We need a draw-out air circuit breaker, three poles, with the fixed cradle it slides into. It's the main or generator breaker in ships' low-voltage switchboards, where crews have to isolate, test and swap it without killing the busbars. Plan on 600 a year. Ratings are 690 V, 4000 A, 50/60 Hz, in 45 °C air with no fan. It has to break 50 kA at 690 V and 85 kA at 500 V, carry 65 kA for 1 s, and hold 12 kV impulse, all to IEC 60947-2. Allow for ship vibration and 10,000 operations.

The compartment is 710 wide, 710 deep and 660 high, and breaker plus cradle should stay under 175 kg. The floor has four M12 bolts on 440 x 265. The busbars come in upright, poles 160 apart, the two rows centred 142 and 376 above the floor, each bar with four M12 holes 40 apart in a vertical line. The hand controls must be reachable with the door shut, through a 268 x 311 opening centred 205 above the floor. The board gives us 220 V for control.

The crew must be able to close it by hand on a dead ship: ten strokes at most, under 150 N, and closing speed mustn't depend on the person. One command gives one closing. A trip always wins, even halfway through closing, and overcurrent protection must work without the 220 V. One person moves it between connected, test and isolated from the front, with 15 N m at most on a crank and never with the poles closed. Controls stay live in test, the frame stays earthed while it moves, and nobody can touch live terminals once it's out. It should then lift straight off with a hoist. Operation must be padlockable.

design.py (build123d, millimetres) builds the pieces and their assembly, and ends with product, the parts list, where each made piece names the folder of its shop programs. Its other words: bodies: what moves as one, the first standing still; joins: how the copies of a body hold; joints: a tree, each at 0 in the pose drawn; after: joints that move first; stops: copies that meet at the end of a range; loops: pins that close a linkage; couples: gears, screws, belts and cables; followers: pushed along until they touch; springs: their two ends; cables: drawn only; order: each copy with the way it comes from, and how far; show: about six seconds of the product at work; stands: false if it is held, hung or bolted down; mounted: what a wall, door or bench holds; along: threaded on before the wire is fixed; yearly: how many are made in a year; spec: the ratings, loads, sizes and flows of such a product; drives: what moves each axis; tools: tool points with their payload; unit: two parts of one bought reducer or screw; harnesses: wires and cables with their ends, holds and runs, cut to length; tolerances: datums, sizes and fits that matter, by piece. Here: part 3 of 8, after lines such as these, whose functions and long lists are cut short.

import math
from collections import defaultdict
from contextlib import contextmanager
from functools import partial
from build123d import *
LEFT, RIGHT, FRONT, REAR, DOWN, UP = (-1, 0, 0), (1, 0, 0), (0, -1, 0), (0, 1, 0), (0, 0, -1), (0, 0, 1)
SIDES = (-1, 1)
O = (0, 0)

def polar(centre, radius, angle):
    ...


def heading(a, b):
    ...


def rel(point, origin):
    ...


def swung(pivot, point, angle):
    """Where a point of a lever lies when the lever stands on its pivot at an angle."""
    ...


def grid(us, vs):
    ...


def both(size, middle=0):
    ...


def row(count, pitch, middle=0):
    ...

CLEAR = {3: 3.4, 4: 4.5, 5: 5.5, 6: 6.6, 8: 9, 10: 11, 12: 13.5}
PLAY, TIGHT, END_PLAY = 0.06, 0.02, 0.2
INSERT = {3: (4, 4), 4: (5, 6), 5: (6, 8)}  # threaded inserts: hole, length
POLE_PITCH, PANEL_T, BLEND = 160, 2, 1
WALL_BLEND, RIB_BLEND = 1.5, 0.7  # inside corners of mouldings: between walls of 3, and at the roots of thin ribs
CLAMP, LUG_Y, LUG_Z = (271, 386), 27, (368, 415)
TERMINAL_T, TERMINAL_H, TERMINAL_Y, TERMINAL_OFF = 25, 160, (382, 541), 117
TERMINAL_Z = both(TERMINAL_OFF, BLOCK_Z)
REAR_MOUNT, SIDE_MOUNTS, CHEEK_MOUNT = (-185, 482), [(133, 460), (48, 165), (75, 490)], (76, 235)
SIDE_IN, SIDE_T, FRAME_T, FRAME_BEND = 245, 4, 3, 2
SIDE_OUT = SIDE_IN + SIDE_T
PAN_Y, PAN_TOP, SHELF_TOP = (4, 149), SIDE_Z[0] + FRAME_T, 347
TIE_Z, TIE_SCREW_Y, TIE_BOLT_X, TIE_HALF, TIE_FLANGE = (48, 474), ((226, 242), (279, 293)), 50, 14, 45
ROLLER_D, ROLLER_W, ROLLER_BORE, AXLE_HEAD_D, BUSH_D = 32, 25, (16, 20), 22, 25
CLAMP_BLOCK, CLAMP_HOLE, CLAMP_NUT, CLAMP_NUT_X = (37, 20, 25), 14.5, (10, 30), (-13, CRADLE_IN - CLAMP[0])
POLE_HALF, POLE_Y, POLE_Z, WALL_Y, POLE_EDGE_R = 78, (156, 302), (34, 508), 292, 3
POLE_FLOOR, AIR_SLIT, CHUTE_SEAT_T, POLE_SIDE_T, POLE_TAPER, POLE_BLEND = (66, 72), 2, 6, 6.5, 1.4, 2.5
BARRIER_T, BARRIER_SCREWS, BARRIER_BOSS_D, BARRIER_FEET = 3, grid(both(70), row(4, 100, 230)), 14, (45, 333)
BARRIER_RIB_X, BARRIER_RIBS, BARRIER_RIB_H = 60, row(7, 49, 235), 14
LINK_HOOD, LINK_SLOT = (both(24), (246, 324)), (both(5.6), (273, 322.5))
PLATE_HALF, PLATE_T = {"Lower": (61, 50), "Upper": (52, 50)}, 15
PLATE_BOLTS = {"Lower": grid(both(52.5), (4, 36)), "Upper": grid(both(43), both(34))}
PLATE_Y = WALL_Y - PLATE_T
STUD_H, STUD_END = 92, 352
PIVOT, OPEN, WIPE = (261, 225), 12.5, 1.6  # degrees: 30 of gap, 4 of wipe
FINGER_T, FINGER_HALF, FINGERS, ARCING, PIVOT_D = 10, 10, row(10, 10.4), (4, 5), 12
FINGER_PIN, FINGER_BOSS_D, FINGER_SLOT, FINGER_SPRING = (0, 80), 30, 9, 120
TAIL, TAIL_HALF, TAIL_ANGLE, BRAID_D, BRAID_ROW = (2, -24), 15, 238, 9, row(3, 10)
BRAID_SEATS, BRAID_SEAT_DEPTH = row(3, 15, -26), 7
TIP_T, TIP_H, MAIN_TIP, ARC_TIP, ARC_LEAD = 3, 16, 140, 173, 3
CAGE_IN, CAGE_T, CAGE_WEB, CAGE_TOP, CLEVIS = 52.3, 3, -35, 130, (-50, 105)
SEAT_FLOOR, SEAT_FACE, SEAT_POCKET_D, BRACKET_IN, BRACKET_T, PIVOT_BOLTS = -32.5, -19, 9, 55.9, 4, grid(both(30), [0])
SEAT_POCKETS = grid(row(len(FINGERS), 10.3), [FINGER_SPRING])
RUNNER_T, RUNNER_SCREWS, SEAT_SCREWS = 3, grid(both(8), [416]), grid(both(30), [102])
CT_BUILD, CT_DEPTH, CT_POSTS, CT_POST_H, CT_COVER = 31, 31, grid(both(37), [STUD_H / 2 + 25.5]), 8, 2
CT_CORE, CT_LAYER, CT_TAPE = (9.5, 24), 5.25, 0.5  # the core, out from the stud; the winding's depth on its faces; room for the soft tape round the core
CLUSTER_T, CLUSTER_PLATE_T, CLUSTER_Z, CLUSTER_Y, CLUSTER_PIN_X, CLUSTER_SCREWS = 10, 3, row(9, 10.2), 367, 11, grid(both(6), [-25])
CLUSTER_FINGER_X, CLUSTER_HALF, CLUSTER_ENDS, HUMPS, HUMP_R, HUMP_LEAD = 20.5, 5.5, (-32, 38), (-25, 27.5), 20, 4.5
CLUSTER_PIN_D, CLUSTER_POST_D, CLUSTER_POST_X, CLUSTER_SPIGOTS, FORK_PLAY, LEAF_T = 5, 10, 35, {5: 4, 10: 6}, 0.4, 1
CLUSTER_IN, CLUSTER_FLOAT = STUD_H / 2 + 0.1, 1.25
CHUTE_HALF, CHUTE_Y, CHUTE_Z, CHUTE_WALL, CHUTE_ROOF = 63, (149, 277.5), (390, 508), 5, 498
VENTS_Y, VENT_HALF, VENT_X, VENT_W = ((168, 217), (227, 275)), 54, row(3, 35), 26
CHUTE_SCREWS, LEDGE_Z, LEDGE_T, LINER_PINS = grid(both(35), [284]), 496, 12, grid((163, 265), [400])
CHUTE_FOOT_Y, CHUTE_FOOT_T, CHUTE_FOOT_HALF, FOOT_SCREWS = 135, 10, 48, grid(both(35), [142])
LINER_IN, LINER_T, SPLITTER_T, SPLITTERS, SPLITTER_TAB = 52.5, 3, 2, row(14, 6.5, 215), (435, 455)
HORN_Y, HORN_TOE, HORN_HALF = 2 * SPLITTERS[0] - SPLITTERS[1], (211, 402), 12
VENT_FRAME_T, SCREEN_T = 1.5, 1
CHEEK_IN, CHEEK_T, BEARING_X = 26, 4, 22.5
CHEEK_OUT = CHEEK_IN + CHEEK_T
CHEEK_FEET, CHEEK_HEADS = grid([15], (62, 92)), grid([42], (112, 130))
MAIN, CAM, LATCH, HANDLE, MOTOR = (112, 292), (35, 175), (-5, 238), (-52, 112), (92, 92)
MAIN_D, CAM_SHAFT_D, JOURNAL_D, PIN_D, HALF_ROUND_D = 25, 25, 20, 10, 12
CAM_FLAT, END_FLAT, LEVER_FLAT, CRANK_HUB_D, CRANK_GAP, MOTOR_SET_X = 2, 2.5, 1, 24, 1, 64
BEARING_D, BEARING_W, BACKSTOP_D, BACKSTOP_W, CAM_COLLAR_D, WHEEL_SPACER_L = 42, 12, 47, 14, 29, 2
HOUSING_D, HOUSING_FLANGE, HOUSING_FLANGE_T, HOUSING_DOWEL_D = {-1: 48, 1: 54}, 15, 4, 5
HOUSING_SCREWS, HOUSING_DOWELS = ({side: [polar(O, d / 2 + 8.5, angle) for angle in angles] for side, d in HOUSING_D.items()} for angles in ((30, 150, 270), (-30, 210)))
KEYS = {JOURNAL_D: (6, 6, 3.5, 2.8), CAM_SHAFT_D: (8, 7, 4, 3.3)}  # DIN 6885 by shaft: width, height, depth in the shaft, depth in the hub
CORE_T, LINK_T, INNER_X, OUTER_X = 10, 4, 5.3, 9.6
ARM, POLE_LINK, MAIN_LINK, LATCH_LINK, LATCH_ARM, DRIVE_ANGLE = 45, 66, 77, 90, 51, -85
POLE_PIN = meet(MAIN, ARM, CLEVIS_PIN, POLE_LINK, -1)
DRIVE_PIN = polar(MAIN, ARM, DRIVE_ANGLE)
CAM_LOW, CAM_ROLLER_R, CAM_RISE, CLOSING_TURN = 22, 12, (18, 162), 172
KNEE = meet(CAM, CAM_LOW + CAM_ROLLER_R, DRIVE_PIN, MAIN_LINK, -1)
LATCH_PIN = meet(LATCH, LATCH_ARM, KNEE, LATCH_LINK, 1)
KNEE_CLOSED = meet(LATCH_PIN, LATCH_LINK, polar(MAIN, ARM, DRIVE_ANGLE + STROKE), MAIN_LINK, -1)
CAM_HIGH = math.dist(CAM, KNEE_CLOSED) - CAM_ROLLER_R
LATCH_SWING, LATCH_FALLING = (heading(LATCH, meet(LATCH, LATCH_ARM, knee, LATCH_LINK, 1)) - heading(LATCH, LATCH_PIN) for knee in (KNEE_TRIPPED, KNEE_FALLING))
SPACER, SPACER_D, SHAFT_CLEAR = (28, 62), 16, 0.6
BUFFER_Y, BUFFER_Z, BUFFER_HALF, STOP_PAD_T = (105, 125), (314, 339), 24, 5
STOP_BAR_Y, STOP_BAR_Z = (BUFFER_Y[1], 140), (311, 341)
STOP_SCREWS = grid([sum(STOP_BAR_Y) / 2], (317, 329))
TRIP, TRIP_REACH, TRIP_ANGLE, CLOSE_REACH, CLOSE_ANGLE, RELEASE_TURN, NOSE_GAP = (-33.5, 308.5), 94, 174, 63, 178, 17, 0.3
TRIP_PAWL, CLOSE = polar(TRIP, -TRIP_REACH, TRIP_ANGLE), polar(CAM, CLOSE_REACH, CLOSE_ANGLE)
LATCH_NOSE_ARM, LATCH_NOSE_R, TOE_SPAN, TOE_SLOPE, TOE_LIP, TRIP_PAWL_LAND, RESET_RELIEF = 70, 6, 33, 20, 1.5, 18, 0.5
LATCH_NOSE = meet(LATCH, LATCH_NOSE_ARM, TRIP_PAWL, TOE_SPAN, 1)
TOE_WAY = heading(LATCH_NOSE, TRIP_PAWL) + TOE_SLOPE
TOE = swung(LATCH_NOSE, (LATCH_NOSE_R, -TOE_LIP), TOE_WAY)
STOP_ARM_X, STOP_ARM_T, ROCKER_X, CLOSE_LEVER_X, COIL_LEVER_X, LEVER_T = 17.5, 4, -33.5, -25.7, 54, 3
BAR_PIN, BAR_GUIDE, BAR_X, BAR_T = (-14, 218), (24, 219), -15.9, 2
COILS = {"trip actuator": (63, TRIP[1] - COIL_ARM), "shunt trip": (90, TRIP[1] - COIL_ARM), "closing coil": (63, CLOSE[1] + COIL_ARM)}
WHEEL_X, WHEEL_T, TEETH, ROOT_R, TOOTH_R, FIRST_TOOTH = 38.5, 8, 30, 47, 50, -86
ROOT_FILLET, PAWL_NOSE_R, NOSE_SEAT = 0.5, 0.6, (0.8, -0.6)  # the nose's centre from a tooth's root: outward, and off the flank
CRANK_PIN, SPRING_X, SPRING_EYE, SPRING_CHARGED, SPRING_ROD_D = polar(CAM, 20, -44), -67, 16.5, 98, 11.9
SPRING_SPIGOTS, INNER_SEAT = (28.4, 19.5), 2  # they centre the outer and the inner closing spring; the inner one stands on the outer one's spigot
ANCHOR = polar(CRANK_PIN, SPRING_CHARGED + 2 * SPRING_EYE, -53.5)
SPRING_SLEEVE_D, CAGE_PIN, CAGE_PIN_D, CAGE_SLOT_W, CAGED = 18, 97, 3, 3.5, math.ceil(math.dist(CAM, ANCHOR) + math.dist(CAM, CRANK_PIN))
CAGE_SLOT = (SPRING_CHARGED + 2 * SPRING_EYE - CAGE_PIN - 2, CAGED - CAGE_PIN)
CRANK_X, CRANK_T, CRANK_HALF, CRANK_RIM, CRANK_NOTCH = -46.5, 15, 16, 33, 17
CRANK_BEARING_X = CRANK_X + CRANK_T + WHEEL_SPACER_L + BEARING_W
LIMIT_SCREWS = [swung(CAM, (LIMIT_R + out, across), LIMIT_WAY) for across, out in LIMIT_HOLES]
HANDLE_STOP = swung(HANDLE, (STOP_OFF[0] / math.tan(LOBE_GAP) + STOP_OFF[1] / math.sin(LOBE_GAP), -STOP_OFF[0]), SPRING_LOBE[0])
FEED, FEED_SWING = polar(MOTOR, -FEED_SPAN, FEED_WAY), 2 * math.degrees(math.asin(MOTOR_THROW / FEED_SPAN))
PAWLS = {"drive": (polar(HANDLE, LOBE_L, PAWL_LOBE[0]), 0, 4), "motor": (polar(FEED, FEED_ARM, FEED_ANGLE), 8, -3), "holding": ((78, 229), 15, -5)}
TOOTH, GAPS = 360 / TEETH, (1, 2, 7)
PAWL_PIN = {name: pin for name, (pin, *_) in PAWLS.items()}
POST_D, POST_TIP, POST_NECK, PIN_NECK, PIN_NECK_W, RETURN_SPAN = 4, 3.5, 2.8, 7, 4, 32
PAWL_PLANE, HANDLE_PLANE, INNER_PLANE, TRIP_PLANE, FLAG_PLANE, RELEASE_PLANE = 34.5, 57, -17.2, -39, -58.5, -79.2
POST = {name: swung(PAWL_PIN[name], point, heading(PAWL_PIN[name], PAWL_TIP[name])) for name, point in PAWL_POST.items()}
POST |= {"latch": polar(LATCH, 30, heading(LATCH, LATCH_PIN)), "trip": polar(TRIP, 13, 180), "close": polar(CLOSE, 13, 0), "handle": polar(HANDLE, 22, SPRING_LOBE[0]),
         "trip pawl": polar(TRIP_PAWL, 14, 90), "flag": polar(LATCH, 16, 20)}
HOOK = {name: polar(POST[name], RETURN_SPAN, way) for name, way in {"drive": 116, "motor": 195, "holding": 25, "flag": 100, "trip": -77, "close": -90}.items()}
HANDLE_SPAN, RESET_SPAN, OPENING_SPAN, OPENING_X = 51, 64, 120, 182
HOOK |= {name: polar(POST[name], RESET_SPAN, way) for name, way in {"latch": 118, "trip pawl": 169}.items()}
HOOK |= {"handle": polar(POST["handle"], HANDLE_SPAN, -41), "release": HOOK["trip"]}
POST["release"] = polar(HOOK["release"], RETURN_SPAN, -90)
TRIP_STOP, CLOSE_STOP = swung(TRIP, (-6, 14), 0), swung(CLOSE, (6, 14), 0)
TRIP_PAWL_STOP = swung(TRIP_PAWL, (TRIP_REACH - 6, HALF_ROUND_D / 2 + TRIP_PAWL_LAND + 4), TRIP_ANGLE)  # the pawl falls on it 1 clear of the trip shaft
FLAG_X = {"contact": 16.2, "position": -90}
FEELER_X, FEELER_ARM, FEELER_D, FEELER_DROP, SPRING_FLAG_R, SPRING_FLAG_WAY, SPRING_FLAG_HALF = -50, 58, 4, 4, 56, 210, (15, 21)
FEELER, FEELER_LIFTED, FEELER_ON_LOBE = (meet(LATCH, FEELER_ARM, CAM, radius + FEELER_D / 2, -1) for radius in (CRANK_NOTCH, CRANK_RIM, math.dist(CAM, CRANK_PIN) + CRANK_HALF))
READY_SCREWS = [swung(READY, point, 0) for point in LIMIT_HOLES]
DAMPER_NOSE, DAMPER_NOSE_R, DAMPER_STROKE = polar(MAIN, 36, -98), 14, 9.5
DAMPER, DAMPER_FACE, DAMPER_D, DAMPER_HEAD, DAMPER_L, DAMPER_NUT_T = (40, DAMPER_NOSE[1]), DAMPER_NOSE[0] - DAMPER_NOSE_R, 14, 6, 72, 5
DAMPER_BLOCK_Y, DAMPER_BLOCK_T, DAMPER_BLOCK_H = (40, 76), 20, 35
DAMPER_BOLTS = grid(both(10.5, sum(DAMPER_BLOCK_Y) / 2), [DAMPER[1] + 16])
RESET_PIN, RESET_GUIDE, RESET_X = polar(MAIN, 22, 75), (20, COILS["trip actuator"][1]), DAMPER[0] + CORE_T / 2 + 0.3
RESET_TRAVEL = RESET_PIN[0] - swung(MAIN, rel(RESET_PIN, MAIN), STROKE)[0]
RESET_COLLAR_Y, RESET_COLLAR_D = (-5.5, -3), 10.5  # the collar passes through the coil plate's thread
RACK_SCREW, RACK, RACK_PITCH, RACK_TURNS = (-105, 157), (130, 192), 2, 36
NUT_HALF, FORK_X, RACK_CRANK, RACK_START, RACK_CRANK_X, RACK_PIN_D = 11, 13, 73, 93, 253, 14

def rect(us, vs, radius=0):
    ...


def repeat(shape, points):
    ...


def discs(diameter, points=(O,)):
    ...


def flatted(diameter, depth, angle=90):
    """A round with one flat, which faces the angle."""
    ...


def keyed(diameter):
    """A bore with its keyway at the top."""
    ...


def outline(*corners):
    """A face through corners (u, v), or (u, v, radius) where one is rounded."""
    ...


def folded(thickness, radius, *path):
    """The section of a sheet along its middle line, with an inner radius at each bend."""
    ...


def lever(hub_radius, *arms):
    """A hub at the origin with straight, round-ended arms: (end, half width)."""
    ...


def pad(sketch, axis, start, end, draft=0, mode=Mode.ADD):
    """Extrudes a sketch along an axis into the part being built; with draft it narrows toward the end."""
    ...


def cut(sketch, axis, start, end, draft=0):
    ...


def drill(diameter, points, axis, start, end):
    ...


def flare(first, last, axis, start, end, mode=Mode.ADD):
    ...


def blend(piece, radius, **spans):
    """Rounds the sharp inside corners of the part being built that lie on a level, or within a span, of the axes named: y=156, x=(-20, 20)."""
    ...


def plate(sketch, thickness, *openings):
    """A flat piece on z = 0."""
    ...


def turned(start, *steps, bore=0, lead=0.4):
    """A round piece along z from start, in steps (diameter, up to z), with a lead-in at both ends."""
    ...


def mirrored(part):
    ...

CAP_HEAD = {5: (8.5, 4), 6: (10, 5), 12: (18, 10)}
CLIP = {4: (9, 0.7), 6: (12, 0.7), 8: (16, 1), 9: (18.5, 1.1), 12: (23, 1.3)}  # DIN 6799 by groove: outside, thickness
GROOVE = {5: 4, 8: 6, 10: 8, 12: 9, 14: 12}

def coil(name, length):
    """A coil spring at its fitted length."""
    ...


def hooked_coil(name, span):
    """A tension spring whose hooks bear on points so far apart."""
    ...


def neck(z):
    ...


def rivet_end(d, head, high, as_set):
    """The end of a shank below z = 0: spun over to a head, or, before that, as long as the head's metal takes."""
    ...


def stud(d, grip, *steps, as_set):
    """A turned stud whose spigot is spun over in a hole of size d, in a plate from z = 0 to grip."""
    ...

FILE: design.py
def make_shaft_bush():
    return turned(-10, (BUSH_D + 2 * TIGHT, 0), (31, RACK_CRANK_X - SIDE_OUT - END_PLAY), bore=JOURNAL_D)


def make_clamp_block():
    length, depth, height = CLAMP_BLOCK
    with BuildPart() as piece:
        pad(rect(both(depth / 2), both(height / 2)), "x", 0, length)
        drill(CLAMP_HOLE, [(CLAMP[0] - SIDE_OUT, 0)], "y", *both(depth / 2))
        drill(6, grid([0], both(6.5)), "x", 0, 12)
    return piece.part


# ---------------------------------------------------------------- poles
def conductor_bolts():
    return [(x, middle + z) for bolts, middle in zip(PLATE_BOLTS.values(), TERMINAL_Z) for x, z in bolts]


def arc_chamber(wider):
    """The section of the room in a pole base, round the barrier's bosses and the chute's ribs, where the draft has made it so much wider."""
    wall, boss, rib = POLE_HALF - POLE_SIDE_T + wider, BARRIER_BOSS_D / 2 - wider, CHUTE_HALF - CHUTE_WALL - 1 + wider
    crest, (first, *middles, last) = BARRIER_SCREWS[-1][0] - boss, sorted({z for _, z in BARRIER_SCREWS})
    seat, under, nose = CHUTE_Z[0] - wider, CHUTE_Z[0] - CHUTE_SEAT_T + wider, boss - POLE_BLEND
    right = [(wall, POLE_Z[1] + 10, POLE_BLEND), (wall, seat, POLE_BLEND), (rib, seat, BLEND), (rib, under, BLEND), (crest, under, POLE_BLEND), (crest, last - boss, nose), (wall, last - boss, POLE_BLEND)]
    for z in middles[::-1]:
        right += [(wall, z + boss, POLE_BLEND), (crest, z + boss, nose), (crest, z - boss, nose), (wall, z - boss, POLE_BLEND)]
    right += [(wall, first + boss, POLE_BLEND), (crest, first + boss, nose), (crest, POLE_FLOOR[1] - wider, POLE_BLEND)]
    return outline(*right, *[(-x, z, radius) for x, z, radius in right[::-1]])


def make_pole_base(drilled=True):
    """Back, sides and floor of the arc chamber; the chute stands on a rib along each side."""
    through, wide, top = ("y", WALL_Y, POLE_Y[1]), PLATE_HALF["Upper"][0], TERMINAL_Z[1] + PLATE_HALF["Upper"][1]
    with BuildPart() as piece:
        pad(rect(both(POLE_HALF), POLE_Z, POLE_EDGE_R), "y", WALL_Y, POLE_Y[0], draft=0.6)
        flare(arc_chamber(0), arc_chamber(POLE_TAPER), "y", WALL_Y, POLE_Y[0], Mode.SUBTRACT)
        cut(rect(both(POLE_HALF - POLE_SIDE_T), (POLE_Z[0] - 10, POLE_FLOOR[0]), POLE_BLEND), "y", WALL_Y, POLE_Y[0], draft=-0.6)
        pad(rect(both(POLE_HALF), POLE_Z, POLE_EDGE_R), "y", WALL_Y, POLE_Y[1], draft=1)
        cut(rect(both(BARRIER_RIB_X), POLE_FLOOR), "y", POLE_Y[0] + AIR_SLIT, POLE_Y[0], draft=-3)
        # A rim round the upper plate meets the chute's rear wall.
        rim = rect(both(wide + 8), (CHUTE_Z[0] - 3, top + 12), 2) - rect(both(wide + 2), (TERMINAL_Z[1], top + 2), 2)
        pad(rim, "y", WALL_Y, CHUTE_Y[1] + 0.5, draft=0.6)
        blend(piece, WALL_BLEND, y=WALL_Y)
        pad(rect(both(60), (LEDGE_Z - LEDGE_T, LEDGE_Z)), "y", WALL_Y, CHUTE_Y[1] + 0.5, draft=0.6)
        cut(discs(4, BARRIER_SCREWS), "y", POLE_Y[0], POLE_Y[0] + 19, draft=0.5)
        cut(repeat(rect(both(TERMINAL_T / 2 + 0.5), both(STUD_H / 2 + 0.5)), grid([0], TERMINAL_Z)), *through, draft=1)
        drill(CLEAR[8], [*conductor_bolts(), *grid(both(TIE_BOLT_X), TIE_Z)], *through)
        drill(CLEAR[8], [(x, PIVOT[1]) for x, _ in PIVOT_BOLTS], *through)
        if drilled:
            drill(INSERT[5][0], CHUTE_SCREWS, "z", LEDGE_Z - LEDGE_T, LEDGE_Z)
    return piece.part


def make_barrier(drilled=True):
    """The ribbed front wall of a pole. Its hood covers the pole levers and lets only the insulating link through; its ledge holds the chute's foot down."""
    back, front, wall = POLE_Y[0], POLE_Y[0] - BARRIER_T, both(BARRIER_T / 2)
    crest, hood = back + BARRIER_RIB_H, [(low - BARRIER_T, high + BARRIER_T) for low, high in LINK_HOOD]
    with BuildPart() as piece:
        pad(rect(both(POLE_HALF - 1.5), (POLE_Z[0], CHUTE_Z[0]), 2), "y", back, front, draft=0.6)
        pad(rect(both(CHUTE_FOOT_HALF), (CHUTE_Z[0] - LEDGE_T, CHUTE_Z[0])), "y", back, CHUTE_FOOT_Y, draft=0.6)
        pad(repeat(rect(both(BARRIER_RIB_X), wall), grid([0], BARRIER_FEET)), "y", front, PAN_Y[1], draft=1)
        pad(repeat(rect(both(BARRIER_RIB_X), wall), grid([0], BARRIER_RIBS)), "y", back, crest, draft=1)
        pad(repeat(rect(wall, (BARRIER_RIBS[0] + wall[0], BARRIER_RIBS[-1] + wall[1])), grid(both(BARRIER_RIB_X), [0])), "y", back, crest, draft=1)
        pad(rect(*hood, 5), "y", back, crest + BARRIER_T, draft=1)
        cut(rect(*LINK_HOOD, 2), "y", front, crest, draft=1)
        blend(piece, WALL_BLEND, y=crest, x=LINK_HOOD[0])
        blend(piece, WALL_BLEND, y=front)
        blend(piece, WALL_BLEND, y=(back, crest))
        cut(rect(*LINK_SLOT, 0.5), "y", crest + BARRIER_T, crest - WALL_BLEND, draft=1)
        cut(discs(CLEAR[5], BARRIER_SCREWS), "y", front, back, draft=1)
        if drilled:
            drill(INSERT[5][0], FOOT_SCREWS, "z", CHUTE_Z[0] - LEDGE_T, CHUTE_Z[0])
    return piece.part


def conductor_plate(level):
    return plate(rect(*map(both, PLATE_HALF[level])), PLATE_T, discs(8, PLATE_BOLTS[level]))


def make_lower_plate():
    """The braids' pressed ends are brazed on the lower flanks of its V seats."""
    with BuildPart() as piece:
        add(conductor_plate("Lower"))
        seat = outline((-BRAID_SEAT_DEPTH, 0), (0, -BRAID_SEAT_DEPTH), (BRAID_SEAT_DEPTH, 0))
        cut(repeat(seat, grid(BRAID_SEATS, [PLATE_T])), "x", *both(PLATE_HALF["Lower"][0]))
    return piece.part


def make_upper_plate():
    with BuildPart() as piece:
        add(conductor_plate("Upper"))
        drill(4, [(x, z - TERMINAL_Z[1]) for x, z in RUNNER_SCREWS], "z", PLATE_T, PLATE_T - 11)
    return piece.part


def make_pole_stud():
    with BuildPart() as piece:
        pad(rect(both(TERMINAL_T / 2), both(STUD_H / 2)), "y", WALL_Y - CLUSTER_Y, STUD_END - CLUSTER_Y)
        for side in SIDES:
            drill(5, CLUSTER_SCREWS, "z", side * STUD_H / 2, side * (STUD_H / 2 - 12))
    return piece.part


def contact_tip(width):
    return plate(rect(both(width / 2), both(TIP_H / 2), 0.5), TIP_T)


def make_fixed_tip():
    return contact_tip(41)


def make_fixed_arcing_tip():
    return contact_tip(21)


def make_moving_tip():
    return contact_tip(FINGER_T)


def make_moving_arcing_tip():
    return contact_tip(FINGER_T)


def make_arc_runner():
    y = PLATE_Y - RUNNER_T / 2
    with BuildPart() as piece:
        pad(folded(RUNNER_T, 3, (y, PIVOT[1] + ARC_TIP + TIP_H / 2 + 0.5), (y, 423), (267, 432), (264, 480)), "x", *both(15))
        drill(CLEAR[4], RUNNER_SCREWS, "y", PLATE_Y - RUNNER_T, PLATE_Y)
    return piece.part


def tip_seat(arcing):
    """The middle of a finger's seat for its tip, and the lean by which it lies flat on the fixed tip when the finger has rocked."""
    height, lead = (ARC_TIP, ARC_LEAD) if arcing else (MAIN_TIP, 0)
    return (FINGER_HALF + lead, height), -round(math.degrees((FINGER_PIN[1] * math.radians(WIPE) + lead) / (height - FINGER_PIN[1])), 1)


def finger(*head):
    """The slot in its foot passes round the cage's shaft, and its rear end is the finger's stop when the pole is open."""
    toe, heel = (swung(TAIL, (0, across), TAIL_ANGLE) for across in both(TAIL_HALF))
    foot = outline(toe, (*heel, 1), (11, -10, 20), (11, 18, 10), (FINGER_HALF, 30), (-FINGER_HALF, 40), (-27, 12, 10), (-27, -14, 12))
    slot = lever(PIVOT_D / 2 + 0.6, ((-FINGER_SLOT, 0), PIVOT_D / 2 + 0.6))
    return plate(outline((-FINGER_HALF, 0), (FINGER_HALF, 0), *head, (-FINGER_HALF, 133, 20)) + discs(FINGER_BOSS_D, [FINGER_PIN]) + foot, FINGER_T,
                 discs(PIVOT_D, [FINGER_PIN]), repeat(slot, [(-0.6, 0)]))


def make_main_finger():
    seat, lean = tip_seat(False)
    return finger((FINGER_HALF, MAIN_TIP - 16), swung(seat, (0, -10), lean), (*swung(seat, (0, 10), lean), 1), (0, MAIN_TIP + 10, 4))


def make_arcing_finger():
    seat, lean = tip_seat(True)
    return finger((FINGER_HALF, ARC_TIP - 20), swung(seat, (0, -10), lean), swung(seat, (0, 9), lean), (2, ARC_TIP + 17, 2))


def make_contact_cage():
    x, y = CAGE_IN + CAGE_T / 2, CAGE_WEB - CAGE_T / 2
    with BuildPart() as piece:
        pad(folded(CAGE_T, 4, (-x, 24), (-x, y), (x, y), (x, 24)), "z", -14, CAGE_TOP)
        pad(outline((-40, 45), (-28, 45), (-14, -14, 10), (14, -14, 10), (14, 90, 12), (-16, CAGE_TOP, 4), (-40, CAGE_TOP)), "x", *both(60), mode=Mode.INTERSECT)
        drill(PIVOT_D, [O, FINGER_PIN], "x", *both(60))
        drill(CLEAR[4], SEAT_SCREWS, "y", CAGE_WEB - CAGE_T, CAGE_WEB)
    return piece.part


def make_clevis_ear():
    root = CAGE_WEB - CAGE_T - CLEVIS[0]
    return plate(outline((root, -14), (root, 14), (-11, 11, 9), (-11, -11, 9)), LINK_T, discs(PIN_D))


def make_spring_seat(drilled=True):
    """Its pockets hold the contact springs and shield them from the arc; its saddle backs the fingers' bosses in a fault."""
    with BuildPart() as piece:
        pad(rect(both(CAGE_IN - 0.1), (FINGER_PIN[1] - 10, CAGE_TOP - 1), 1), "y", SEAT_FACE, CAGE_WEB, draft=0.6)
        pad(rect(both(CAGE_IN - 0.5), both(8, FINGER_PIN[1]), 1), "y", SEAT_FACE, 1.5 - FINGER_BOSS_D / 2, draft=1)
        drill(FINGER_BOSS_D + 0.3, [FINGER_PIN], "x", *both(CAGE_IN))
        for side in SIDES:
            cut(outline((side * (CAGE_IN - 3), CAGE_WEB), (side * CAGE_IN, CAGE_WEB), (side * CAGE_IN, CAGE_WEB + 3)), "z", 0, CAGE_TOP)
        cut(discs(SEAT_POCKET_D, SEAT_POCKETS), "y", SEAT_FACE, SEAT_FLOOR, draft=0.6)
        cut(repeat(rect(both(3.2), both(6), 1.5), grid(FINGERS[1:-1], FINGER_PIN[1:])), "y", CAGE_WEB, CAGE_WEB + 12, draft=1)
        cut(rect(both(CAGE_IN - 4), both(8, SEAT_SCREWS[0][1]), 2), "y", SEAT_FACE, CAGE_WEB + INSERT[4][1], draft=1)
        if drilled:
            drill(INSERT[4][0], SEAT_SCREWS, "y", CAGE_WEB, CAGE_WEB + INSERT[4][1])
    return piece.part


def make_pivot_bracket():
    x, y = BRACKET_IN + 2, WALL_Y - PIVOT[0] - 2
    with BuildPart() as piece:
        pad(folded(BRACKET_T, 5, (-x, -15), (-x, y), (x, y), (x, -15)), "z", *both(16))
        drill(PIVOT_D, [O], "x", *both(62))
        drill(CLEAR[8], PIVOT_BOLTS, "y", y - 2, y + 2)
    return piece.part


def clip_end(d, face):
    """The steps of a pin of size d that runs to a face and takes a clip behind it."""
    groove = GROOVE[d]
    end = face + END_PLAY + CLIP[groove][1] + 0.05
    return (d - PLAY, face + END_PLAY), (groove, end), (d - PLAY, end + (2.5 if d > 12 else 1.5))


def headed_pin(d, grip):
    return turned(-2, (d + 4 if d > 5 else 8, 0), *clip_end(d, grip))


def clipped_shaft(d, half, play):
    """Ground bar that takes a clip behind a face at each end."""
    with BuildPart() as piece:
        add(turned(-half - 3.5, (d - play, half + 3.5)))
        for side in SIDES:
            clip_groove(d, side * half, side)
    return piece.part


def make_pivot_shaft(play=PLAY):
    return clipped_shaft(PIVOT_D, BRACKET_IN + BRACKET_T, play)


def make_finger_pin(play=PLAY):
    return clipped_shaft(PIVOT_D, CAGE_IN + CAGE_T, play)


def link(length, half, thickness):
    return plate(lever(half, ((length, 0), half)), thickness, discs(PIN_D, [O, (length, 0)]))


def make_pole_link():
    return link(POLE_LINK, 11, CORE_T)


def ct_ring(offset):
    """The outline that lies so far outside the stud."""
    return rect(both(TERMINAL_T / 2 + offset), both(STUD_H / 2 + offset), offset)


def make_transformer_case():
    """Two posts at one end carry the terminals of the winding."""
    with BuildPart() as piece:
        pad(ct_ring(CT_BUILD), "z", 0, CT_DEPTH, draft=0.5)
        pad(discs(11.5, CT_POSTS), "z", 0, CT_POST_H, draft=1)
        cut(ct_ring(CT_BUILD - 1.8), "z", 0, CT_DEPTH - 2, draft=0.5)
        pad(ct_ring(2.3), "z", CT_DEPTH - 2, 0, draft=0.5)
        cut(ct_ring(0.5), "z", CT_DEPTH, 0, draft=0.5)
        blend(piece, BLEND, z=CT_DEPTH - 2)
        fillet(piece.faces().sort_by(Axis.Z)[-1].edges(), 2.5)
        drill(INSERT[4][0], CT_POSTS, "z", CT_POST_H, 0)
    return piece.part


def make_transformer_core():
    """14.5 x 15.5: it gives 65 V at 1.7 T, which drives twelve times the rated current through the hot winding and its burden."""
    with BuildPart() as piece:
        pad(ct_ring(CT_CORE[1]), "z", CT_COVER + CT_LAYER + 2 * CT_TAPE, CT_DEPTH - 2 - CT_LAYER)
        cut(ct_ring(CT_CORE[0]), "z", 0, CT_DEPTH)
    return piece.part


def make_transformer_winding():
    """800 turns of 1.3 wire, 4000/5 A, wound over the taped core; they fill three fifths of their room. Its ends leave through the resin, for the terminals on the case."""
    with BuildPart() as piece:
        pad(ct_ring(CT_BUILD - 2.2) - ct_ring(2.5), "z", CT_COVER, CT_DEPTH - 2)
        fillet(piece.faces().filter_by(Axis.Z).edges(), 1.5)
        cut(ct_ring(CT_CORE[1] + CT_TAPE) - ct_ring(CT_CORE[0] - CT_TAPE), "z", CT_COVER + CT_LAYER, CT_DEPTH - 2 - CT_LAYER)
        drill(3, [(0, CT_DEPTH / 2)], "y", STUD_H / 2 + CT_BUILD / 2, STUD_H)
    return piece.part

def make_transformer_potting():
    """Epoxy, poured to the rim of the case: it seals the winding from the stud and the live bolts."""
    with BuildPart() as piece:
        pad(ct_ring(CT_BUILD - 1.8), "z", 0, CT_COVER, draft=0.5)
        cut(ct_ring(2.1), "z", 0, CT_COVER, draft=-0.5)
    return piece.part


def cluster_humps(radius=HUMP_R, proud=0):
    return discs(2 * radius, grid([TERMINAL_T / 2 - CLUSTER_FINGER_X + radius - proud], HUMPS))


def make_cluster_finger(stock=0):
    """Two milled humps, on the stud and on the terminal. Off the terminal, its fork rests on its pin."""
    (front, back), face, lug = CLUSTER_ENDS, TERMINAL_T / 2 - CLUSTER_FINGER_X, CLUSTER_PIN_X - CLUSTER_FINGER_X
    slot = repeat(lever(CLUSTER_PIN_D / 2 + 0.15, ((-10, 0), CLUSTER_PIN_D / 2 + 0.15)), [(lug + FORK_PLAY, 0)])
    bounds = outline((CLUSTER_HALF, front, 3), (CLUSTER_HALF, back, 4), (face + HUMP_LEAD, back), (face - 1, back - HUMP_LEAD - 1), (face - 1, front))
    humps = cluster_humps() + cluster_humps(0.7 * HUMP_R, stock) if stock else cluster_humps()
    return plate(((rect(both(CLUSTER_HALF), CLUSTER_ENDS) + humps) & bounds) + rect((lug - CLUSTER_HALF, 3), both(6.5), 2), CLUSTER_T, slot)


def make_cluster_spring():
    """A leaf to each hump, bent 1.4 further than it sits: 39 N at 650 MPa."""
    foot, seat = CLUSTER_FINGER_X + CLUSTER_HALF + 0.27, CLUSTER_POST_X - CLUSTER_POST_D / 2 - 0.61
    with BuildPart() as piece:
        pad(folded(LEAF_T, 6, (foot + 1.5, -30), (foot, -25), (seat + 1.3, -7), (seat, 0), (seat + 1.3, 7), (foot, 25), (foot + 1.5, 30)), "z", *both(STUD_H / 2 - 0.2))
        cut(repeat(rect(both(11), both(0.6)), grid(both(21), row(len(CLUSTER_Z) - 1, CLUSTER_Z[1] - CLUSTER_Z[0]))), "x", 20, 40)
    return piece.part


def cluster_pins(x):
    return grid(both(x), [0])


def make_cluster_plate():
    """Its slot slides on the heads of two screws in the stud."""
    front, (x, y) = POLE_Y[1] + CT_DEPTH - CLUSTER_Y, CLUSTER_SCREWS[1]
    wide, head = CLUSTER_POST_X + 7, CAP_HEAD[5][0] / 2
    slot = repeat(lever(head + 0.1, ((2 * (x + CLUSTER_FLOAT), 0), head + 0.1)), [(-x - CLUSTER_FLOAT, y)])
    return plate(outline((-20, front, 2), (20, front, 2), (wide, -8, 3), (wide, 8, 3), (-wide, 8, 3), (-wide, -8, 3)), CLUSTER_PLATE_T, slot,
                 discs(CLUSTER_SPIGOTS[CLUSTER_PIN_D], cluster_pins(CLUSTER_PIN_X)), discs(CLUSTER_SPIGOTS[CLUSTER_POST_D], cluster_pins(CLUSTER_POST_X)))


def cluster_stay(d, as_set):
    """Riveted in both plates, so that the cluster comes off its stud in one piece."""
    middle, spigot = CLUSTER_IN + CLUSTER_PLATE_T, CLUSTER_SPIGOTS[d]
    with BuildPart() as piece:
        add(turned(0, (spigot - PLAY, CLUSTER_PLATE_T), (d, middle), lead=0))
        rivet_end(spigot - PLAY, spigot + 2, 0.8, as_set)
        mirror(about=Plane.XY.offset(middle))
    return piece.part


def make_cluster_pin(as_set=True):
    return cluster_stay(CLUSTER_PIN_D, as_set)


def make_cluster_post(as_set=True):
    """Backs a spring: 700 N bow it by less than 0.1."""
    return cluster_stay(CLUSTER_POST_D, as_set)


def make_arc_chute(drilled=True):
    (front, back), (low, high) = CHUTE_Y, CHUTE_Z
    with BuildPart() as piece:
        pad(rect(both(CHUTE_HALF), CHUTE_Y, 3), "z", low, high, draft=0.6)
        fillet(piece.faces().sort_by(Axis.Z)[-1].edges(), BLEND)
        with BuildPart() as lip:
            pad(rect(both(CHUTE_HALF - 1.2), (back - 8, WALL_Y - 0.5), 2), "z", LEDGE_Z, high, draft=0.6)
            fillet(lip.faces().sort_by(Axis.Z)[-1].edges(), BLEND)
        pad(rect(both(CHUTE_FOOT_HALF), (CHUTE_FOOT_Y, front + CHUTE_WALL - 1), 3), "z", low, low + CHUTE_FOOT_T, draft=0.6)
        cut(discs(CLEAR[5], FOOT_SCREWS), "z", low, low + CHUTE_FOOT_T, draft=-0.6)
        cut(rect(both(CHUTE_HALF - CHUTE_WALL), (front + CHUTE_WALL, back - 4.5), 3), "z", low, CHUTE_ROOF, draft=0.6)
        blend(piece, BLEND, z=CHUTE_ROOF)
        blend(piece, WALL_BLEND, z=low + CHUTE_FOOT_T)
        cut(outline((-54, low), (54, low), (53, 432, 2), (-53, 432, 2)), "y", back - 7, back + 1)
        for ys in VENTS_Y:
            cut(rect(both(VENT_HALF), ys, 1.5), "z", high, CHUTE_ROOF, draft=1)
        drill(CLEAR[5], CHUTE_SCREWS, "z", LEDGE_Z, high)
        drill(10.5, CHUTE_SCREWS, "z", high - 4, high)
        if drilled:
            drill(4, LINER_PINS, "x", *both(CHUTE_HALF))
    return piece.part


def vent_sheet(inset=0):
    return rect(both(56.5 - inset), (155.5 + inset, 271.5 - inset), 2 - inset)


def vent_middles():
    return grid(VENT_X, (192, 249))


def make_vent_frame():
    """It lies on the flat of the chute's roof, between the blends."""
    return plate(vent_sheet(inset=0.7), VENT_FRAME_T, repeat(rect(both(VENT_W / 2), both(18), 1), vent_middles()))


def make_vent_screen():
    holes = [(x + u, y + v) for x, y in vent_middles() for k, v in enumerate(row(9, 3.8)) for u in row(6 - k % 2, 4.4)]
    return plate(vent_sheet(), SCREEN_T, discs(3, holes))


def make_chute_liner():
    """The slots' round ends lie beyond the tabs of the splitter plates."""
    (low, high), radius = SPLITTER_TAB, SPLITTER_T / 2
    slots = repeat(rect(both(radius + 0.05), (low - 0.8, high + 0.8), radius), grid([HORN_Y, *SPLITTERS], [0]))
    return plate(rect((156, 271), (CHUTE_Z[0] + 2, CHUTE_ROOF - VENT_FRAME_T - SCREEN_T)), LINER_T, slots, discs(4, LINER_PINS))


def chute_plate(as_set, *foot):
    """A plate of the stack with half of its lower edge; its two tabs are staked over the liners."""
    (low, high), head, spread = SPLITTER_TAB, 0.8, 3
    tab = LINER_IN + LINER_T + (0 if as_set else head * spread / SPLITTER_T)
    half = [*foot, (LINER_IN, low), (tab, low), (tab, high), (LINER_IN, high), (LINER_IN, 485, 2)]
    pad(outline(*half, *[(-x, *rest) for x, *rest in half[::-1]]), "z", 0, SPLITTER_T)
    for side in SIDES if as_set else ():
        pad(rect(SPLITTER_TAB, both(spread / 2, SPLITTER_T / 2)), "x", side * tab, side * (tab + head))


def make_splitter_plate(as_set=True):
    with BuildPart() as piece:
        chute_plate(as_set, (2, 462, 1.5), (14, 425), (24, 405), (LINER_IN, 405, 2))
    return piece.part


def make_arc_horn(as_set=True):
    """The front runner: its toe takes the arc over from the open arcing fingers, and leads it under the whole stack."""
    mid, (toe, level) = SPLITTER_T / 2, HORN_TOE
    with BuildPart() as piece:
        chute_plate(as_set, (HORN_HALF, 415), (LINER_IN, 428, 2))
        pad(folded(SPLITTER_T, 6, (420, mid), (level, mid), (level, mid + HORN_Y - toe)), "x", *both(HORN_HALF))
    return piece.part


# ---------------------------------------------------------------- mechanism
def round_cam(points):
    return [swung(CAM, point, 0) for point in points]


def cheek(side, *own_holes):
    """A mechanism frame as the right one stands; the main shaft and the racking shaft, which run in the side plates, pass clear through slots from the rear."""
    x, low, high, through = CHEEK_IN + CHEEK_T / 2, PAN_TOP + CHEEK_T / 2, SHELF_TOP - FRAME_T - CHEEK_T / 2, ("x", CHEEK_IN, CHEEK_OUT)
    with BuildPart() as piece:
        pad(outline((12, low + 7), (140, low + 7), (140, high - 5), (96, high - 5), (96, 333), (-47, 333, 5), (-47, 230), (-40, 215), (-40, 140),
                    (-65, 124, 6), (-65, 98, 6), (12, 66, 5)), *through)
        pad(folded(CHEEK_T, 3, (x, low + 10), (x, low), (5, low)), "y", 14, 140)
        pad(folded(CHEEK_T, 3, (x, high - 10), (x, high), (52, high)), "y", 100, 140)
        for centre, diameter in ((MAIN, MAIN_D + 2 * SHAFT_CLEAR), (RACK, JOURNAL_D + 2 * SHAFT_CLEAR)):
            cut(repeat(lever(diameter / 2, ((40, 0), diameter / 2)), [centre]), *through)
        for diameter, points in ((HOUSING_D[side] + 0.5, [CAM]), (6, round_cam(HOUSING_SCREWS[side])), (HOUSING_DOWEL_D, round_cam(HOUSING_DOWELS[side])),
                                 (PIN_D, [LATCH, TRIP_PAWL]), (HALF_ROUND_D, [TRIP]), (16, [DRIVE_PIN]), (CLEAR[8], [SPACER]), (CLEAR[6], STOP_SCREWS), *own_holes):
            drill(diameter, points, *through)
        drill(6, CHEEK_FEET, "z", *both(CHEEK_T / 2, low))
        drill(6, CHEEK_HEADS, "z", *both(CHEEK_T / 2, high))
    return piece.part


def make_mechanism_frame_right():
    return cheek(1, (POST_D, [HOOK[name] for name in (*PAWLS, "handle")]), (8, [RESET_GUIDE]), (12, [FEED, ANCHOR, PAWL_PIN["holding"]]), (HALF_ROUND_D, [CLOSE]), (14, [HANDLE]),
                 (PIN_D, [HANDLE_STOP]), (CLEAR[8], DAMPER_BOLTS))


def make_mechanism_frame_left():
    return mirrored(cheek(-1, (POST_D, [HOOK["latch"], HOOK["trip pawl"], HOOK["close"], HOOK["flag"], TRIP_STOP, CLOSE_STOP]), (6, [HOOK["trip"], TRIP_PAWL_STOP]), (8, [CLOSE, HANDLE_STOP, BAR_GUIDE]),
                          (10, [HANDLE]), (16, [ANCHOR]), (3, [*LIMIT_SCREWS, *READY_SCREWS]), (4, [CHEEK_MOUNT])))


def housing(side, start, flange, end, bearing, width):
    """Screwed and dowelled to its frame; the bearing's outer ring stands against its lip. z runs outward from the middle of the mechanism."""
    body, through = HOUSING_D[side], ("z", flange, flange + HOUSING_FLANGE_T)
    with BuildPart() as piece:
        add(turned(start, (body, flange), (body + 2 * HOUSING_FLANGE, flange + HOUSING_FLANGE_T), (body, end), bore=round(bearing) - 5))
        drill(bearing, [O], "z", start, start + width)
        drill(CLEAR[6], HOUSING_SCREWS[side], *through)
        drill(HOUSING_DOWEL_D, HOUSING_DOWELS[side], *through)
    return piece.part


def make_bearing_housing():
    return housing(1, BEARING_X, CHEEK_OUT, BEARING_X + BACKSTOP_W + 1.5, BACKSTOP_D - TIGHT, BACKSTOP_W)


def make_crank_bearing_housing():
    """Stands inside the left frame, which leaves room outside for the spring crank."""
    return housing(-1, -CRANK_BEARING_X, CHEEK_IN - HOUSING_FLANGE_T, BEARING_W - CRANK_BEARING_X + 1.5, BEARING_D - TIGHT / 2, BEARING_W)


def make_frame_spacer():
    with BuildPart() as piece:
        add(turned(-CHEEK_IN, (SPACER_D, CHEEK_IN)))
        for side in SIDES:
            drill(8, [O], "z", side * CHEEK_IN, side * (CHEEK_IN - 14))
    return piece.part


def make_stop_buffer():
    """Bonded to the stop bar. The open poles come to rest on it, just before the shock absorber would bottom."""
    return plate(rect(BUFFER_Y, BUFFER_Z), 2 * BUFFER_HALF)


def make_stop_bar():
    with BuildPart() as piece:
        pad(rect(STOP_BAR_Y, STOP_BAR_Z), "z", *both(CHEEK_IN))
        for side in SIDES:
            drill(6, STOP_SCREWS, "z", side * CHEEK_IN, side * (CHEEK_IN - 12))
    return piece.part


def make_stop_pad():
    """Welded across the middle pole's levers, it meets the whole face of the buffer."""
    return plate(rect(both(BUFFER_HALF), BUFFER_Z, 2), STOP_PAD_T)


def make_damper_block():
    low = DAMPER[1] - DAMPER_BLOCK_T / 2
    with BuildPart() as piece:
        pad(rect((CHEEK_OUT, CHEEK_OUT + DAMPER_BLOCK_T), (low, low + DAMPER_BLOCK_H)), "y", *DAMPER_BLOCK_Y)
        drill(DAMPER_D, [DAMPER], "y", *DAMPER_BLOCK_Y)
        drill(8, DAMPER_BOLTS, "x", CHEEK_OUT, CHEEK_OUT + DAMPER_BLOCK_T)
    return piece.part


def make_damper_lever():
    """Welded on the main shaft: its nose meets the shock absorber, and its short arm works the reset link."""
    pin = rel(RESET_PIN, MAIN)
    return plate(lever(19, (rel(DAMPER_NOSE, MAIN), DAMPER_NOSE_R), (pin, 7)), CORE_T, discs(MAIN_D + 0.1), discs(5, [pin]))


def make_reset_link():
    """Its tongue stands before the trip actuator's collar, and leaves the plunger free before the arcing tips touch."""
    (y, z), half, mid, tongue = RESET_GUIDE, 6, BAR_T / 2, RESET_COLLAR_Y[0] - BAR_T / 2
    elbow = (y + RESET_TRAVEL + 12, z)
    with BuildPart() as piece:
        pad(rect((tongue + 6, elbow[0]), both(half, z)) + repeat(lever(half, (rel(RESET_PIN, elbow), 4)), [elbow]) + discs(2 * half, [RESET_PIN]), "z", 0, BAR_T)
        pad(folded(BAR_T, 2, (tongue + 8, mid), (tongue, mid), (tongue, COILS["trip actuator"][0] - 2.8 - RESET_X)), "y", *both(half, z))
        cut(repeat(lever(2.6, ((RESET_TRAVEL + 4, 0), 2.6)), [(y - 2, z)]), "z", 0, BAR_T)
        drill(5, [RESET_PIN], "z", 0, BAR_T)
    return piece.part


def make_reset_stud():
    return turned(CHEEK_IN, (8 + 2 * TIGHT, CHEEK_OUT), (12, RESET_X - END_PLAY), *clip_end(5, RESET_X + BAR_T))


def make_reset_pin():
    return headed_pin(5, CORE_T + BAR_T + 0.3)


def shaft_flat(diameter, depth, start, end, angle=90):
    corners = ((diameter / 2 - depth, -diameter), (diameter, -diameter), (diameter, diameter), (diameter / 2 - depth, diameter))
    cut(outline(*[swung(O, corner, angle) for corner in corners]), "z", start, end)


def make_cam_shaft():
    """The cam and the stop arm are pressed against the two faces of its collar."""
    end, journal, seat = WHEEL_X + WHEEL_T, JOURNAL_D + TIGHT / 2, CAM_SHAFT_D + 2.5 * TIGHT
    with BuildPart() as piece:
        add(turned(CRANK_X, (journal, CRANK_BEARING_X), (seat, CORE_T / 2), (CAM_COLLAR_D, STOP_ARM_X), (seat, BEARING_X), (JOURNAL_D + TIGHT, end)))
        shaft_flat(CAM_SHAFT_D, CAM_FLAT, STOP_ARM_X, BEARING_X)
        shaft_flat(JOURNAL_D, END_FLAT, CRANK_X + CRANK_T, CRANK_X)
        for shaft, first, last in ((CAM_SHAFT_D, *both(CORE_T / 2)), (JOURNAL_D, WHEEL_X, end + 1)):
            wide, _, sunk, _ = KEYS[shaft]
            cut(repeat(lever(wide / 2, ((0, last - first), wide / 2)), [(0, first)]), "y", shaft / 2 - sunk, shaft)
        drill(8, [O], "z", end, end - 16)
    return piece.part


def cam_pitch(share):
    """The roller's centre as the cam sees it, so far through the harmonic rise."""
    start, end = heading(LATCH_PIN, KNEE), heading(LATCH_PIN, KNEE_CLOSED)
    knee = polar(LATCH_PIN, LATCH_LINK, start + (end - start) * (1 - math.cos(math.pi * share)) / 2)
    return swung(O, rel(knee, CAM), -CAM_RISE[0] - (CAM_RISE[1] - CAM_RISE[0]) * share)


def make_closing_cam():
    """A rise that closes the poles, a dwell that holds them during recharging, and a hollow in which the roller resets."""
    rise = [polar(cam_pitch(k / 20), CAM_ROLLER_R, heading(cam_pitch(k / 20 - 0.001), cam_pitch(k / 20 + 0.001)) - 90) for k in range(21)]
    nose = heading(CAM, KNEE_CLOSED) - 3
    tip, under, root = polar(O, CAM_HIGH, nose), polar(O, CAM_HIGH - 6, nose + 2), polar(O, CAM_LOW - RESET_RELIEF, nose + 8)
    with BuildPart() as piece:
        with BuildSketch():
            with BuildLine():
                Spline(*rise)
                ThreePointArc(rise[-1], polar(O, CAM_HIGH, 120), tip)
                Line(tip, under)
                ThreePointArc(under, polar(O, CAM_LOW + CAM_ROLLER_R, nose + 24), root)
                ThreePointArc(root, polar(O, CAM_LOW - RESET_RELIEF, nose), rise[0])
            make_face()
        extrude(amount=CORE_T, dir=UP)
        cut(keyed(CAM_SHAFT_D), "z", 0, CORE_T)
    return piece.part


def latch_nose(reach, angle, side, root):
    """An arm whose corner bears on a half-round shaft, on that side of the line to it."""
    face, radius = HALF_ROUND_D / 2, reach - NOSE_GAP
    corners = ((0, -root), (math.sqrt(radius**2 - face**2) - 8, face), (math.sqrt(radius**2 - face**2), face), (radius - 4, face + 10), (0, root))
    return outline(*[swung(O, (u, side * v), angle) for u, v in corners])


def make_stop_arm():
    return plate(discs(40) + latch_nose(CLOSE_REACH, CLOSE_ANGLE, -1, 16), STOP_ARM_T, flatted(CAM_SHAFT_D, CAM_FLAT))


def make_trip_latch():
    """The land behind its nose keeps the trip pawl lifted until the latch is home again."""
    pin, nose, reach = rel(LATCH_PIN, LATCH), rel(LATCH_NOSE, LATCH), LATCH_NOSE_ARM + LATCH_NOSE_R
    land = discs(2 * reach) & outline(O, *[polar(O, 2 * reach, heading(O, nose) + angle) for angle in (0, -LATCH_SWING - 2)])
    web = outline(O, pin, polar(O, LATCH_NOSE_ARM - 12, heading(O, nose)))
    return plate(lever(12, (pin, 10), (nose, LATCH_NOSE_R)) + web + land, CORE_T, discs(PIN_D, [O, pin]), discs(POST_D, [rel(POST["latch"], LATCH)]))


def make_trip_pawl():
    """Tripped, its toe rides on the latch, and the land at its end keeps the trip shaft turned."""
    face, radius = HALF_ROUND_D / 2, TRIP_REACH - NOSE_GAP
    corner, middle, heel = (polar(O, radius, TRIP_ANGLE + math.degrees(math.asin((face + TRIP_PAWL_LAND * share) / radius))) for share in (0, 0.5, 1))
    toe, instep = rel(TOE, TRIP_PAWL), rel(swung(LATCH_NOSE, (LATCH_NOSE_R, 8), TOE_WAY), TRIP_PAWL)
    with BuildPart() as piece:
        with BuildSketch():
            with BuildLine():
                ThreePointArc(corner, middle, heel)
                Polyline(heel, (-84, heel[1]), (-80, -4), (-80, 17), (-55, 17), instep, toe, (0, -10), (10, 0), (5, 20), (-50, 27), (-84, 27), (-89, 22), polar(corner, -4.5, TRIP_ANGLE), corner)
            make_face()
            Circle(10)
        extrude(amount=CORE_T, dir=UP)
        drill(PIN_D, [O], "z", 0, CORE_T)
        drill(POST_D, [rel(POST["trip pawl"], TRIP_PAWL)], "z", 0, CORE_T)
    return piece.part


def make_trip_pawl_shaft(play=PLAY):
    return clipped_shaft(PIN_D, CHEEK_OUT, play)


def ratchet_teeth():
    corners = []
    for k in range(TEETH):
        root, tip = (polar(O, radius, FIRST_TOOTH + k * TOOTH) for radius in (ROOT_R, TOOTH_R))
        corners += [root] if k in GAPS else [(*root, ROOT_FILLET), tip]
    return outline(*corners)


def make_ratchet_wheel():
    return plate(ratchet_teeth(), WHEEL_T, keyed(JOURNAL_D))


def make_spring_crank():
    """Pressed on against a distance ring, and locked by a set screw on the shaft's flat. Its lobe works the limit switch, and its notch the spring flag."""
    pin, seat, lifted, half = rel(CRANK_PIN, CAM), rel(FEELER, CAM), rel(FEELER_LIFTED, CAM), FEELER_D / 2
    edge, floor = polar(O, CRANK_RIM + 1, heading(O, lifted) + FEELER_DROP + 2), polar(O, CRANK_NOTCH, heading(O, seat))
    notch = outline(edge, polar(floor, 2 * half, heading(O, seat) + 90), polar(floor, 2 * CRANK_RIM, heading(O, seat) - 90), polar(O, 2 * CRANK_RIM, heading(O, seat)))
    with BuildPart() as piece:
        add(plate(lever(CRANK_RIM, (pin, CRANK_HALF)), CRANK_T, notch, flatted(JOURNAL_D - TIGHT, END_FLAT - TIGHT / 2), discs(14, [pin])))
        drill(4, [(0, CRANK_T / 2)], "y", 0, CRANK_RIM)
    return piece.part


def make_crank_pin():
    eye = CRANK_X + CRANK_T - SPRING_X
    return turned(0, (14 + 2 * TIGHT, CRANK_T), (20, eye - 8.2), *clip_end(14, eye + 8))


def make_anchor_shaft(as_set=True):
    eye = CHEEK_OUT - SPRING_X
    return stud(12, CHEEK_T, (16 - PLAY, eye - 8.2), *clip_end(14, eye + 8), as_set=as_set)


def spring_guide(diameter):
    add(turned(-13, (24, SPRING_EYE - 4), (40, SPRING_EYE), (SPRING_SPIGOTS[0], SPRING_EYE + INNER_SEAT), (SPRING_SPIGOTS[1], SPRING_EYE + INNER_SEAT + 4), (diameter, 105)))
    cut(repeat(rect(both(4), both(13)), grid(both(12), [0])), "z", -13, SPRING_EYE - 4)
    drill(14, [O], "x", *both(8))


def make_closing_spring():
    return coil("closing", SPRING_CHARGED)


def make_inner_closing_spring():
    """Wound left-handed, so that its coils can't catch between those of the outer spring."""
    return coil("inner closing", SPRING_CHARGED - 2 * INNER_SEAT)


def make_opening_spring():
    return hooked_coil("opening", OPENING_SPAN + PIN_NECK)


def make_contact_spring():
    return coil("contact", -SEAT_FLOOR - FINGER_HALF)


def make_arcing_spring():
    """210 N with the poles closed, for the arcing tip's longer arm."""
    return coil("arcing", -SEAT_FLOOR - FINGER_HALF)


def make_return_spring():
    return hooked_coil("return", RETURN_SPAN + POST_NECK)


def make_reset_spring():
    """25 N as fitted."""
    return hooked_coil("reset", RESET_SPAN + POST_NECK)


def make_handle_spring():
    return hooked_coil("handle", HANDLE_SPAN + POST_NECK)


def make_spring_bar():
    """Anchors the return springs of the release lever and of the trip shaft."""
    return turned(RELEASE_PLANE - POST_TIP, *neck(RELEASE_PLANE), *neck(TRIP_PLANE), (POST_D, TRIP_PLANE + 4), (6 + TIGHT, -CHEEK_IN))


def make_spring_rod():
    with BuildPart() as piece:
        spring_guide(SPRING_ROD_D)
        drill(CAGE_PIN_D, [(0, CAGE_PIN)], "x", *both(SPRING_ROD_D / 2))
    return piece.part


def make_spring_sleeve():
    with BuildPart() as piece:
        spring_guide(SPRING_SLEEVE_D)
        cut(repeat(lever(CAGE_SLOT_W / 2, ((0, CAGE_SLOT[1] - CAGE_SLOT[0]), CAGE_SLOT_W / 2)), [(0, CAGE_SLOT[0])]), "x", *both(SPRING_SLEEVE_D / 2))
        drill(12, [O], "z", 105, 23)
    return piece.part


def make_main_shaft():
    """Its journals allow for the bushes closing in as they are pressed."""
    shoulder = SIDE_OUT - 10 - END_PLAY
    return turned(-SIDE_OUT, (JOURNAL_D - 2 * PLAY, -shoulder), (MAIN_D, shoulder), (JOURNAL_D - 2 * PLAY, SIDE_OUT), lead=1)


def make_pole_lever():
    """Three arms: to the pole, to the toggle or an opening spring, and to the open stop."""
    pole, drive = rel(POLE_PIN, MAIN), rel(DRIVE_PIN, MAIN)
    seat, (low, high) = BUFFER_Y[0] - STOP_PAD_T - MAIN[0], (z - MAIN[1] for z in BUFFER_Z)
    arm = outline(O, (0, low - 2), (seat, low - 1), (seat, high - 2), (seat - 8, high - 2, 3), (seat - 20, low - 2, 10), (-18, -8))
    return plate(lever(21, (pole, 11), (drive, 11)) + outline(O, drive, pole) + arm, LINK_T, discs(MAIN_D + 0.1), discs(PIN_D, [pole, drive]))


def make_main_link():
    return link(MAIN_LINK, 10, LINK_T)


def make_latch_link():
    return link(LATCH_LINK, 10, LINK_T)


def make_cam_roller():
    return turned(0, (2 * CAM_ROLLER_R, CORE_T), bore=PIN_D)


def make_link_pin():
    return headed_pin(PIN_D, 2 * (INNER_X + LINK_T))


def make_knee_pin():
    return headed_pin(PIN_D, 2 * (OUTER_X + LINK_T))


def make_drive_pin():
    return headed_pin(PIN_D, FLAG_X["contact"] - 0.3 - BAR_X)


def make_switch_pin():
    """Carries an opening spring beyond the levers of an outer pole, and runs on to the switch rocker or the cut-off switch; z = 0 is the outer lever's face."""
    face, reach = POLE_PITCH + INNER_X + LINK_T, SIDE_IN - 0.6
    hook = face - OPENING_X
    return turned(face - reach, (PIN_D - PLAY, hook - PIN_NECK_W / 2), (PIN_NECK, hook + PIN_NECK_W / 2), (PIN_D - PLAY, -4), (14, 0), *clip_end(PIN_D, 2 * (INNER_X + LINK_T)))
